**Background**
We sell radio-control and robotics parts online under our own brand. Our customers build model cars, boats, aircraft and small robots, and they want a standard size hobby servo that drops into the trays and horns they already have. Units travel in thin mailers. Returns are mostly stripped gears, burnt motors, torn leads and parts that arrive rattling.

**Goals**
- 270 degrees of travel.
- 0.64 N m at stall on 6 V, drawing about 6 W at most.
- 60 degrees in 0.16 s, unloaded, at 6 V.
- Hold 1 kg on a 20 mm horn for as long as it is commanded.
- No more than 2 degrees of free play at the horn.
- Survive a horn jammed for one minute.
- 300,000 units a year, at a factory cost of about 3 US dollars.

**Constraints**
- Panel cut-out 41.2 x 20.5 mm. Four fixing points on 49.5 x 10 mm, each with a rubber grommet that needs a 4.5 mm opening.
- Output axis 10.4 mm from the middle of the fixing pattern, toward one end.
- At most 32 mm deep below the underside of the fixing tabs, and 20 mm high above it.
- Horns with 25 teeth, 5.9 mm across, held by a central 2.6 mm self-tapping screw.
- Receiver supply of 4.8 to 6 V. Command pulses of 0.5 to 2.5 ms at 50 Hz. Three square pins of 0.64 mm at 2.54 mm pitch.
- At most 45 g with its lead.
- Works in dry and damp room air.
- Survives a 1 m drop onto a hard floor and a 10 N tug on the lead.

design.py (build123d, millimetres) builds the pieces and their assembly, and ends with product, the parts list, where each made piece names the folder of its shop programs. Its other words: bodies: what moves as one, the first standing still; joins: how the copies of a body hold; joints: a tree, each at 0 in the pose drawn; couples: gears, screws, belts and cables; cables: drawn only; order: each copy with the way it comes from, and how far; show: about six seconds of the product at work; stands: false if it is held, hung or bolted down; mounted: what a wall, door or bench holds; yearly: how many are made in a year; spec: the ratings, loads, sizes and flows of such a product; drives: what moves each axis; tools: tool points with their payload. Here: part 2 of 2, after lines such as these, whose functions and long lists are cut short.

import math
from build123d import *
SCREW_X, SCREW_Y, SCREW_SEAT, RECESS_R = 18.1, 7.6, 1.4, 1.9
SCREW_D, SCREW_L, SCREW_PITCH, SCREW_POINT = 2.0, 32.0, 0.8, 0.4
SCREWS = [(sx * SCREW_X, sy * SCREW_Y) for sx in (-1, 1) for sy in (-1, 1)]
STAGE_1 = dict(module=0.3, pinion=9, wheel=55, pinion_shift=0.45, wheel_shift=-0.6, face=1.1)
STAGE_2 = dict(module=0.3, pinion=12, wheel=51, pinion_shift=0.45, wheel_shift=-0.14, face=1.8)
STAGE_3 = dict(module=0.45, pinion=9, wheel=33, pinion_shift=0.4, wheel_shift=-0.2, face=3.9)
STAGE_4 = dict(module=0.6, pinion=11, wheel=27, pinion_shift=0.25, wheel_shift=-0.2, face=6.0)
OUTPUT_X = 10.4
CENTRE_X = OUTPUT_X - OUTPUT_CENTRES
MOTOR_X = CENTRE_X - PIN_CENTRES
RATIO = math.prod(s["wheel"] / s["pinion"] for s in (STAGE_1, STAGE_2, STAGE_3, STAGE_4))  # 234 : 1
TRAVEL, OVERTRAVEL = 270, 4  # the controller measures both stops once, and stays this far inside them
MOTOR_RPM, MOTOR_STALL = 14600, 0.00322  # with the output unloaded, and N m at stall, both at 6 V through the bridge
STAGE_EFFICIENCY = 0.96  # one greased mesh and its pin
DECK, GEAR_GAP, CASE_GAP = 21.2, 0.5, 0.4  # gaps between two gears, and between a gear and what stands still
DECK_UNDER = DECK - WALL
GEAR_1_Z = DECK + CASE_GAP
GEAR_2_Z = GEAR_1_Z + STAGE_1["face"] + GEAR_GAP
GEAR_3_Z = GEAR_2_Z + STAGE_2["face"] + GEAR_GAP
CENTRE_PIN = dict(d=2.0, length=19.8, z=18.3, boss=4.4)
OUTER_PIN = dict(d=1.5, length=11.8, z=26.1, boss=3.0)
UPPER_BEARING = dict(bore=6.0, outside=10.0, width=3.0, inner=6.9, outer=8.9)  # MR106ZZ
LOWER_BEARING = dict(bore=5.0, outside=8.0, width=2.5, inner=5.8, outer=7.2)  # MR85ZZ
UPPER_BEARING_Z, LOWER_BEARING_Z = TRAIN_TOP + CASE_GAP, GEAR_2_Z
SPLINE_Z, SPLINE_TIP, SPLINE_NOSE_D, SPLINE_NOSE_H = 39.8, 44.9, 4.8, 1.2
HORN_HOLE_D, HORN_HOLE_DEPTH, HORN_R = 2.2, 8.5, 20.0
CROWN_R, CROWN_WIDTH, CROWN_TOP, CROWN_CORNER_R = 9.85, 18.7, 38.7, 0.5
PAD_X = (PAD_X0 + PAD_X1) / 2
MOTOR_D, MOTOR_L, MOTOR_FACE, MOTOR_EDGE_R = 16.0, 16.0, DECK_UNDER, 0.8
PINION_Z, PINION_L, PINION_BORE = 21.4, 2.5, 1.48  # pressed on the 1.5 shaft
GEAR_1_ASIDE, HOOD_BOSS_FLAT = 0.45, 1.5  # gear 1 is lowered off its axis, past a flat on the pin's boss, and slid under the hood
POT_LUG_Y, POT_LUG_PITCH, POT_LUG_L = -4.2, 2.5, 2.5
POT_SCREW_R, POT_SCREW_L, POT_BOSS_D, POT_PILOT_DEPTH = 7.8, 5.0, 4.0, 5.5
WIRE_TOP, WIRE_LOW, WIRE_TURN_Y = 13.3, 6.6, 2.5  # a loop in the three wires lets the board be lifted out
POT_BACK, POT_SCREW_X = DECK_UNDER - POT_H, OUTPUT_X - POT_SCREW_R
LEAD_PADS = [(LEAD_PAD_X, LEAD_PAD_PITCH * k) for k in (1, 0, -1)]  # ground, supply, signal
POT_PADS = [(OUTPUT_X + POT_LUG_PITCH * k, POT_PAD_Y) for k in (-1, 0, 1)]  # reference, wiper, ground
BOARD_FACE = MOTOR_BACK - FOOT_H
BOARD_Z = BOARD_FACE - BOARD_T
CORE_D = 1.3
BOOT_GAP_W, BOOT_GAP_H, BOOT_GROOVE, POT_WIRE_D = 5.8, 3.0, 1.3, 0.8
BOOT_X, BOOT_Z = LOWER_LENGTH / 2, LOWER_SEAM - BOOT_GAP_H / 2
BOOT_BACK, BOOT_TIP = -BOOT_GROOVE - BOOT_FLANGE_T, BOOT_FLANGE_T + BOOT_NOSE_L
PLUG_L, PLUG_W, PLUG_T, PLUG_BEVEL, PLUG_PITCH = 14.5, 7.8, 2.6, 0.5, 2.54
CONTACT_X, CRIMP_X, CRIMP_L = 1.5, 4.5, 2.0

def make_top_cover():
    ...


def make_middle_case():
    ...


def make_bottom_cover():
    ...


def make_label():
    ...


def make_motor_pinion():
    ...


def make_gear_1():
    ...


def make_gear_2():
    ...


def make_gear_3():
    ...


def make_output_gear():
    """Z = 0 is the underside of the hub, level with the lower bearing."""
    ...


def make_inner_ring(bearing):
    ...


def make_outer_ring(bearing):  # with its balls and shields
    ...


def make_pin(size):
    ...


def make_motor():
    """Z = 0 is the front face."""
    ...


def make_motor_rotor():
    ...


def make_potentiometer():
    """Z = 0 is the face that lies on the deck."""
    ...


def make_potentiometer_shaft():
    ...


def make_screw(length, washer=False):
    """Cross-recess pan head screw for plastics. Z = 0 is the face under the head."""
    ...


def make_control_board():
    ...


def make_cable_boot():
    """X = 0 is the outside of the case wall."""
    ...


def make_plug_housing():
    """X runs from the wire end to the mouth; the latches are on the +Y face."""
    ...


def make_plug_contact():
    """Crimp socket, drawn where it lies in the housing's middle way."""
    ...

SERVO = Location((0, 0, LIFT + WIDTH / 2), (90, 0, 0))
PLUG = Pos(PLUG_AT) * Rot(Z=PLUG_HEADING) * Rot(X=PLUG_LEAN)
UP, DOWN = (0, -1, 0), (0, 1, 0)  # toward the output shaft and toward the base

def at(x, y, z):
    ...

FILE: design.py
def point(x, y, z, frame=SERVO):
    return [round(v, 3) for v in (frame * Pos(x, y, z)).position]


def way(x, y, z, frame=SERVO):
    return [round(b - a, 3) for a, b in zip(frame.position, point(x, y, z, frame))]


LEAD_PATH = [
    (29.6, -2.6, 13.2), (29.8, 3.4, 11.8), (24.0, 8.0, 10.2), (10.0, 9.2, 7.6), (-5.0, 6.0, 5.4), (-18.2, 1.6, 4.6),
    (-23.7, -0.6, 5.3), (-29.9, -4.8, 6.0), (-34.1, -11.2, 6.0), (-35.2, -18.2, 4.9), (-32.8, -23.6, 3.4),
    (-28.6, -27.0, 2.3), (-23.8, -29.5, 1.95), (-18.3, -30.7, 1.95), (-8.0, -30.4, 1.95), (0.5, -25.5, 1.95),
    (4.0, -17.0, 1.95), (0.5, -8.5, 1.95), (-8.0, -3.8, 1.95), (-19.3, -3.6, 1.95), (-25.0, -4.9, 1.95),
    (-30.7, -7.4, 1.95), (-35.3, -11.6, 1.95), (-37.8, -17.5, 1.95), (-37.2, -25.0, 1.95), (-32.2, -33.6, 1.95),
    (-25.3, -40.6, 1.95), (-18.2, -47.0, 2.1), (-10.3, -53.0, 2.9), (-3.5, -57.8, 3.9),
]
LEAD_FAN = [1.0] * (len(LEAD_PATH) - 2) + [1.2, 1.7]  # the cores part toward the plug


def lead_core(side, pad, finish):
    """One core of the ribbon, from its pad on the board to its contact; side is 1 for the uppermost."""
    start = [(pad[0], pad[1], BOARD_FACE + CORE_D / 2), (BOOT_X + BOOT_BACK, side * CORE_D, BOOT_Z), (BOOT_X + BOOT_TIP, side * CORE_D, BOOT_Z)]
    ends = [point(x, 0, side * PLUG_PITCH, PLUG) for x in (0, CRIMP_X)]
    loose = [[x, y, round(z + side * CORE_D * fan, 3)] for (x, y, z), fan in zip(LEAD_PATH, LEAD_FAN)]
    chain = [point(*start[-1]), *loose, ends[0]]
    through = [["case", point(*p), way(1, 0, 0)] for p in start]
    for before, here, after in zip(chain, chain[1:], chain[2:]):
        heading = (Vector(*here) - Vector(*before)).normalized() + (Vector(*after) - Vector(*here)).normalized()
        through.append(["case", here, [round(v, 3) for v in heading.normalized()]])
    through += [["case", p, way(1, 0, 0, PLUG)] for p in ends]
    return {"d": CORE_D, "finish": finish, "through": through}


def pot_wire(pad, finish):
    """From a lug of the potentiometer, in a loop across the case, to its pad on the board."""
    turn_r, last_r = (WIRE_TOP - WIRE_LOW) / 2, WIRE_LOW - BOARD_FACE
    stations = [(POT_LUG_Y, WIRE_TOP, 1, 0), (WIRE_TURN_Y, WIRE_TOP, 1, 0), (WIRE_TURN_Y + turn_r, WIRE_LOW + turn_r, 0, -1),
                (WIRE_TURN_Y, WIRE_LOW, -1, 0), (pad[1] + last_r, WIRE_LOW, -1, 0), (pad[1], BOARD_FACE, 0, -1)]
    return {"d": POT_WIRE_D, "finish": finish, "through": [["case", point(pad[0], y, z), way(0, dy, dz)] for y, z, dy, dz in stations]}


def hinge(name, x, **more):
    return {"name": name, "type": "hinge", "on": "case", "moves": name, "at": point(x, 0, DECK), "axis": UP, **more}


def mesh(stage, follows, drive, between):
    return {"follows": follows, "drive": drive, "ratio": -stage["wheel"] / stage["pinion"], "between": between}


def screw_thread(length):
    return [{"male": True, "d": SCREW_D, "pitch": -SCREW_PITCH, "from": [0, 0, 0], "to": [0, 0, -length]}]


if __name__ == "__main__":
    case_screw, plug_contact = make_screw(SCREW_L), make_plug_contact()
    assembly = Compound(children=[
        SERVO * make_middle_case(),  # Middle case-1
        SERVO * make_top_cover(),  # Top cover-1
        SERVO * make_bottom_cover(),  # Bottom cover-1
        at(PAD_X, 0, CROWN_TOP) * make_label(),  # Label-1
        *[at(x, y, SCREW_SEAT) * Rot(X=180) * case_screw for x, y in SCREWS],  # Case screw
        at(MOTOR_X, 0, MOTOR_FACE) * make_motor(),  # Motor-1
        at(MOTOR_X, 0, MOTOR_FACE) * make_motor_rotor(),  # Motor rotor-1
        at(MOTOR_X, 0, PINION_Z) * make_motor_pinion(),  # Motor pinion-1
        at(CENTRE_X, 0, CENTRE_PIN["z"]) * make_pin(CENTRE_PIN),  # Centre pin-1
        at(MOTOR_X, 0, OUTER_PIN["z"]) * make_pin(OUTER_PIN),  # Outer pin-1
        at(CENTRE_X, 0, GEAR_1_Z) * make_gear_1(),  # First gear-1
        at(MOTOR_X, 0, GEAR_2_Z) * make_gear_2(),  # Second gear-1
        at(CENTRE_X, 0, GEAR_3_Z) * make_gear_3(),  # Third gear-1
        at(OUTPUT_X, 0, LOWER_BEARING_Z) * make_output_gear(),  # Output gear-1
        at(OUTPUT_X, 0, LOWER_BEARING_Z) * make_inner_ring(LOWER_BEARING),  # Lower bearing inner ring-1
        at(OUTPUT_X, 0, LOWER_BEARING_Z) * make_outer_ring(LOWER_BEARING),  # Lower bearing outer ring-1
        at(OUTPUT_X, 0, UPPER_BEARING_Z) * make_inner_ring(UPPER_BEARING),  # Upper bearing inner ring-1
        at(OUTPUT_X, 0, UPPER_BEARING_Z) * make_outer_ring(UPPER_BEARING),  # Upper bearing outer ring-1
        at(OUTPUT_X, 0, DECK_UNDER) * make_potentiometer(),  # Potentiometer-1
        at(OUTPUT_X, 0, DECK_UNDER) * make_potentiometer_shaft(),  # Potentiometer shaft-1
        at(POT_SCREW_X, 0, POT_BACK) * Rot(X=180) * make_screw(POT_SCREW_L, washer=True),  # Potentiometer screw-1
        at(0, 0, BOARD_Z) * make_control_board(),  # Control board-1
        at(BOOT_X, 0, BOOT_Z) * make_cable_boot(),  # Cable boot-1
        PLUG * make_plug_housing(),  # Plug housing-1
        *[PLUG * Pos(0, 0, side * PLUG_PITCH) * plug_contact for side in (1, 0, -1)],  # Plug contact
    ])

STALL = MOTOR_STALL * RATIO * STAGE_EFFICIENCY ** 4
MOTOR = f"brushed DC motor {MOTOR_D:g} x {MOTOR_L:g} mm, 6 V 1 A, {MOTOR_RPM} rpm, {1000 * MOTOR_STALL:g} mN m, with nylon end cap and locating hole"
POTENTIOMETER = "servo potentiometer 12 mm, 5 kOhm linear, 300 degrees"
NEEDLE = "hardened and ground needle roller {d:g} x {length:g}"
UPPER, LOWER = "ball bearing MR106ZZ 6 x 10 x 3", "ball bearing MR85ZZ 5 x 8 x 2.5"
BLACK, WHITE = "#242426 plastic", "#ececea plastic"

product = {
    "name": "SG-5010 standard-size hobby servo",
    "yearly": 300000,
    "pieces": {
        "Top cover": {"folder": "top_cover", "material": "ABS", "finish": BLACK},
        "Middle case": {"folder": "middle_case", "material": "ABS", "finish": BLACK},
        "Bottom cover": {"folder": "bottom_cover", "material": "ABS", "finish": BLACK},
        "Label": {"folder": "label", "material": "PET", "finish": "black plastic"},
        "Cable boot": {"folder": "cable_boot", "material": "TPE", "finish": "black rubber"},
        "Motor pinion": {"folder": "motor_pinion", "material": "brass C360", "finish": "brass"},
        "First gear": {"folder": "gear_1", "material": "PA6", "finish": WHITE},
        "Second gear": {"folder": "gear_2", "material": "PA6", "finish": WHITE},
        "Third gear": {"folder": "gear_3", "material": "PA6", "finish": WHITE},
        "Output gear": {"folder": "output_gear", "material": "PA6", "finish": WHITE},
        "Control board": {"folder": "control_board", "material": "FR4", "finish": "green plastic"},
        "Motor": {"bought": MOTOR, "material": "steel", "finish": "zinc steel", "grams": 10.5},
        "Motor rotor": {"bought": MOTOR, "material": "steel", "finish": "steel", "grams": 4.0},
        "Potentiometer": {"bought": POTENTIOMETER, "material": "plastic", "finish": "black plastic", "grams": 1.4},
        "Potentiometer shaft": {"bought": POTENTIOMETER, "material": "brass", "finish": "brass", "grams": 0.7},
        "Upper bearing inner ring": {"bought": UPPER, "material": "bearing steel", "finish": "steel", "grams": 0.2},
        "Upper bearing outer ring": {"bought": UPPER, "material": "bearing steel", "finish": "steel", "grams": 0.55},
        "Lower bearing inner ring": {"bought": LOWER, "material": "bearing steel", "finish": "steel", "grams": 0.12},
        "Lower bearing outer ring": {"bought": LOWER, "material": "bearing steel", "finish": "steel", "grams": 0.25},
        "Centre pin": {"bought": NEEDLE.format(**CENTRE_PIN), "material": "hardened steel", "finish": "steel", "grams": 0.49},
        "Outer pin": {"bought": NEEDLE.format(**OUTER_PIN), "material": "hardened steel", "finish": "steel", "grams": 0.16},
        "Case screw": {"bought": "pan head tapping screw for plastics 2 x 32, cross recess", "material": "steel", "finish": "nickel", "grams": 0.7, "threads": screw_thread(SCREW_L)},
        "Potentiometer screw": {"bought": "washer head tapping screw for plastics 2 x 5, cross recess", "material": "steel", "finish": "nickel", "grams": 0.2, "threads": screw_thread(POT_SCREW_L)},
        "Plug housing": {"bought": "JR servo plug housing, 3 ways at 2.54 mm", "material": "PA6", "finish": BLACK, "grams": 0.2},
        "Plug contact": {"bought": "crimp socket contact 2.54 mm, 3 A", "material": "phosphor bronze", "finish": "nickel", "grams": 0.06},
    },
    "bodies": {
        "case": ["Middle case-1"],
        "output": ["Output gear-1", "Potentiometer shaft-1", "Upper bearing inner ring-1", "Lower bearing outer ring-1"],
        "third gear": ["Third gear-1"],
        "second gear": ["Second gear-1"],
        "first gear": ["First gear-1"],
        "rotor": ["Motor rotor-1", "Motor pinion-1"],
    },
    "joins": [
        ["Motor pinion-1", "Motor rotor-1", "press"],
        ["Motor-1", "Middle case-1", "glue"],
        ["Control board-1", "Motor-1", "solder"],
        ["Centre pin-1", "Middle case-1", "press"],
        ["Outer pin-1", "Middle case-1", "press"],
        # the four rings are only pushed on by thumb; their shoulders and the shut case keep them
        ["Lower bearing outer ring-1", "Output gear-1", "press"],
        ["Upper bearing inner ring-1", "Output gear-1", "press"],
        ["Lower bearing inner ring-1", "Middle case-1", "press"],
        ["Upper bearing outer ring-1", "Top cover-1", "press"],
        ["Label-1", "Top cover-1", "glue"],
        # the case screws draw the bottom cover and the middle case shut on the boot's neck
        ["Cable boot-1", "Bottom cover-1", "clamp"],
        *[[f"Plug contact-{n}", "Plug housing-1", "snap"] for n in (1, 2, 3)],
    ],
    "joints": [
        # the range is the controller's; the lug meets its block 4 degrees further on
        hinge("output", OUTPUT_X, range=[-TRAVEL / 2, TRAVEL / 2]),
        hinge("third gear", CENTRE_X),
        hinge("second gear", MOTOR_X),
        hinge("first gear", CENTRE_X),
        hinge("rotor", MOTOR_X),
    ],
    "couples": [
        mesh(STAGE_4, "third gear", "output", ["Third gear-1", "Output gear-1"]),
        mesh(STAGE_3, "second gear", "third gear", ["Second gear-1", "Third gear-1"]),
        mesh(STAGE_2, "first gear", "second gear", ["First gear-1", "Second gear-1"]),
        mesh(STAGE_1, "rotor", "first gear", ["Motor pinion-1", "First gear-1"]),
    ],
    # 0.64 N m at stall, a third of it lasting, and 0.16 s for 60 degrees, all at 6 V
    "drives": [{"joint": "output", "by": ["Motor-1", "Motor rotor-1"], "rated": round(STALL / 3, 2), "peak": round(STALL, 2),
                "speed": round(6 * MOTOR_RPM / RATIO), "brake": False}],
    # the load hangs on the outer hole of the user's horn, which is not drawn
    "tools": [{"on": "Output gear-1", "at": point(OUTPUT_X + HORN_R, 0, SPLINE_TIP), "payload_kg": 1.0}],
    # Supply: 4.8 to 6 V from the receiver, 0.1 A running and 1 A stalled, by the red and brown cores to J1 on the board.
    # Logic: 3.3 V, 5 mA, from the regulator U2 (MCP1703A).
    # Command: 0.5 to 2.5 ms pulses at 50 Hz, by the orange core to J1 and the controller U1 (ATtiny412).
    # Motor: H-bridge Q1 to Q4 (AO3401A, AO3400A), driven by U1, which cuts a lasting stall back; the two tags are soldered into the board.
    # Potentiometer: fed 0.7 mA from the 3.3 V rail and read by U1, over three wires to RV1.
    # There is no brake or stop button: the bridge opens when the pulses cease.
    "cables": [
        lead_core(1, LEAD_PADS[0], "#5a2a26 plastic"),
        lead_core(0, LEAD_PADS[1], "#e02418 plastic"),
        lead_core(-1, LEAD_PADS[2], "#f47b16 plastic"),
        pot_wire(POT_PADS[0], "red plastic"),
        pot_wire(POT_PADS[1], "yellow plastic"),
        pot_wire(POT_PADS[2], "blue plastic"),
    ],
    "order": [
        {"put": ["Middle case-1"]},
        {"put": ["Potentiometer-1", "Potentiometer shaft-1"], "from": DOWN, "travel": 32},
        {"put": ["Potentiometer screw-1"], "from": DOWN, "travel": 22},
        {"group": "motor", "steps": [
            {"put": ["Motor-1", "Motor rotor-1"]},
            {"put": ["Motor pinion-1"], "from": UP, "travel": 6},
        ]},
        {"put": ["@motor"], "from": DOWN, "travel": 26},
        # gears and pins are greased as they go in, and the potentiometer is set to its middle before the output gear
        {"put": ["First gear-1"], "path": [way(GEAR_1_ASIDE, 0, 0), way(0, 0, 12)]},
        {"put": ["Centre pin-1", "Outer pin-1"], "from": UP, "travel": 16},
        {"put": ["Second gear-1"], "from": UP, "travel": 18},
        {"group": "output", "steps": [
            {"put": ["Output gear-1"]},
            {"put": ["Lower bearing inner ring-1", "Lower bearing outer ring-1"], "from": DOWN, "travel": 6},
        ]},
        {"put": ["@output"], "from": UP, "travel": 18},
        {"put": ["Third gear-1"], "from": UP, "travel": 22},
        {"put": ["Upper bearing inner ring-1", "Upper bearing outer ring-1"], "from": UP, "travel": 12},
        {"put": ["Top cover-1"], "from": UP, "travel": 20},
        # the lead comes with its plug on; it is threaded through the boot and soldered to the board beforehand
        {"put": ["Plug housing-1"], "from": [0, 0, 1], "travel": 10},
        {"put": [f"Plug contact-{n}" for n in (1, 2, 3)], "from": way(-1, 0, 0, PLUG), "travel": 16},
        {"put": ["Control board-1"], "from": DOWN, "travel": 8},
        {"put": ["Cable boot-1"], "from": DOWN, "travel": 8},
        {"put": ["Bottom cover-1"], "from": DOWN, "travel": 10},
        {"put": [f"Case screw-{n}" for n in (1, 2, 3, 4)], "from": DOWN, "travel": 36},
        {"put": ["Label-1"], "from": UP, "travel": 8},
    ],
    "show": [
        {"move": {"output": 135}, "seconds": 1.2},
        {"move": {"output": -135}, "seconds": 2.2},
        {"move": {"output": 60}, "seconds": 1.5},
        {"move": {"output": 0}, "seconds": 1.0},
    ],
    "stands": False,
    "mounted": ["Top cover-1"],
    # the mass is with the lead, which weighs about 4 g
    "spec": {"grams": 39, "volts": 6, "watts": 6, "loads": [{"joint": "output", "newton_metres": round(STALL, 2)}]},
}
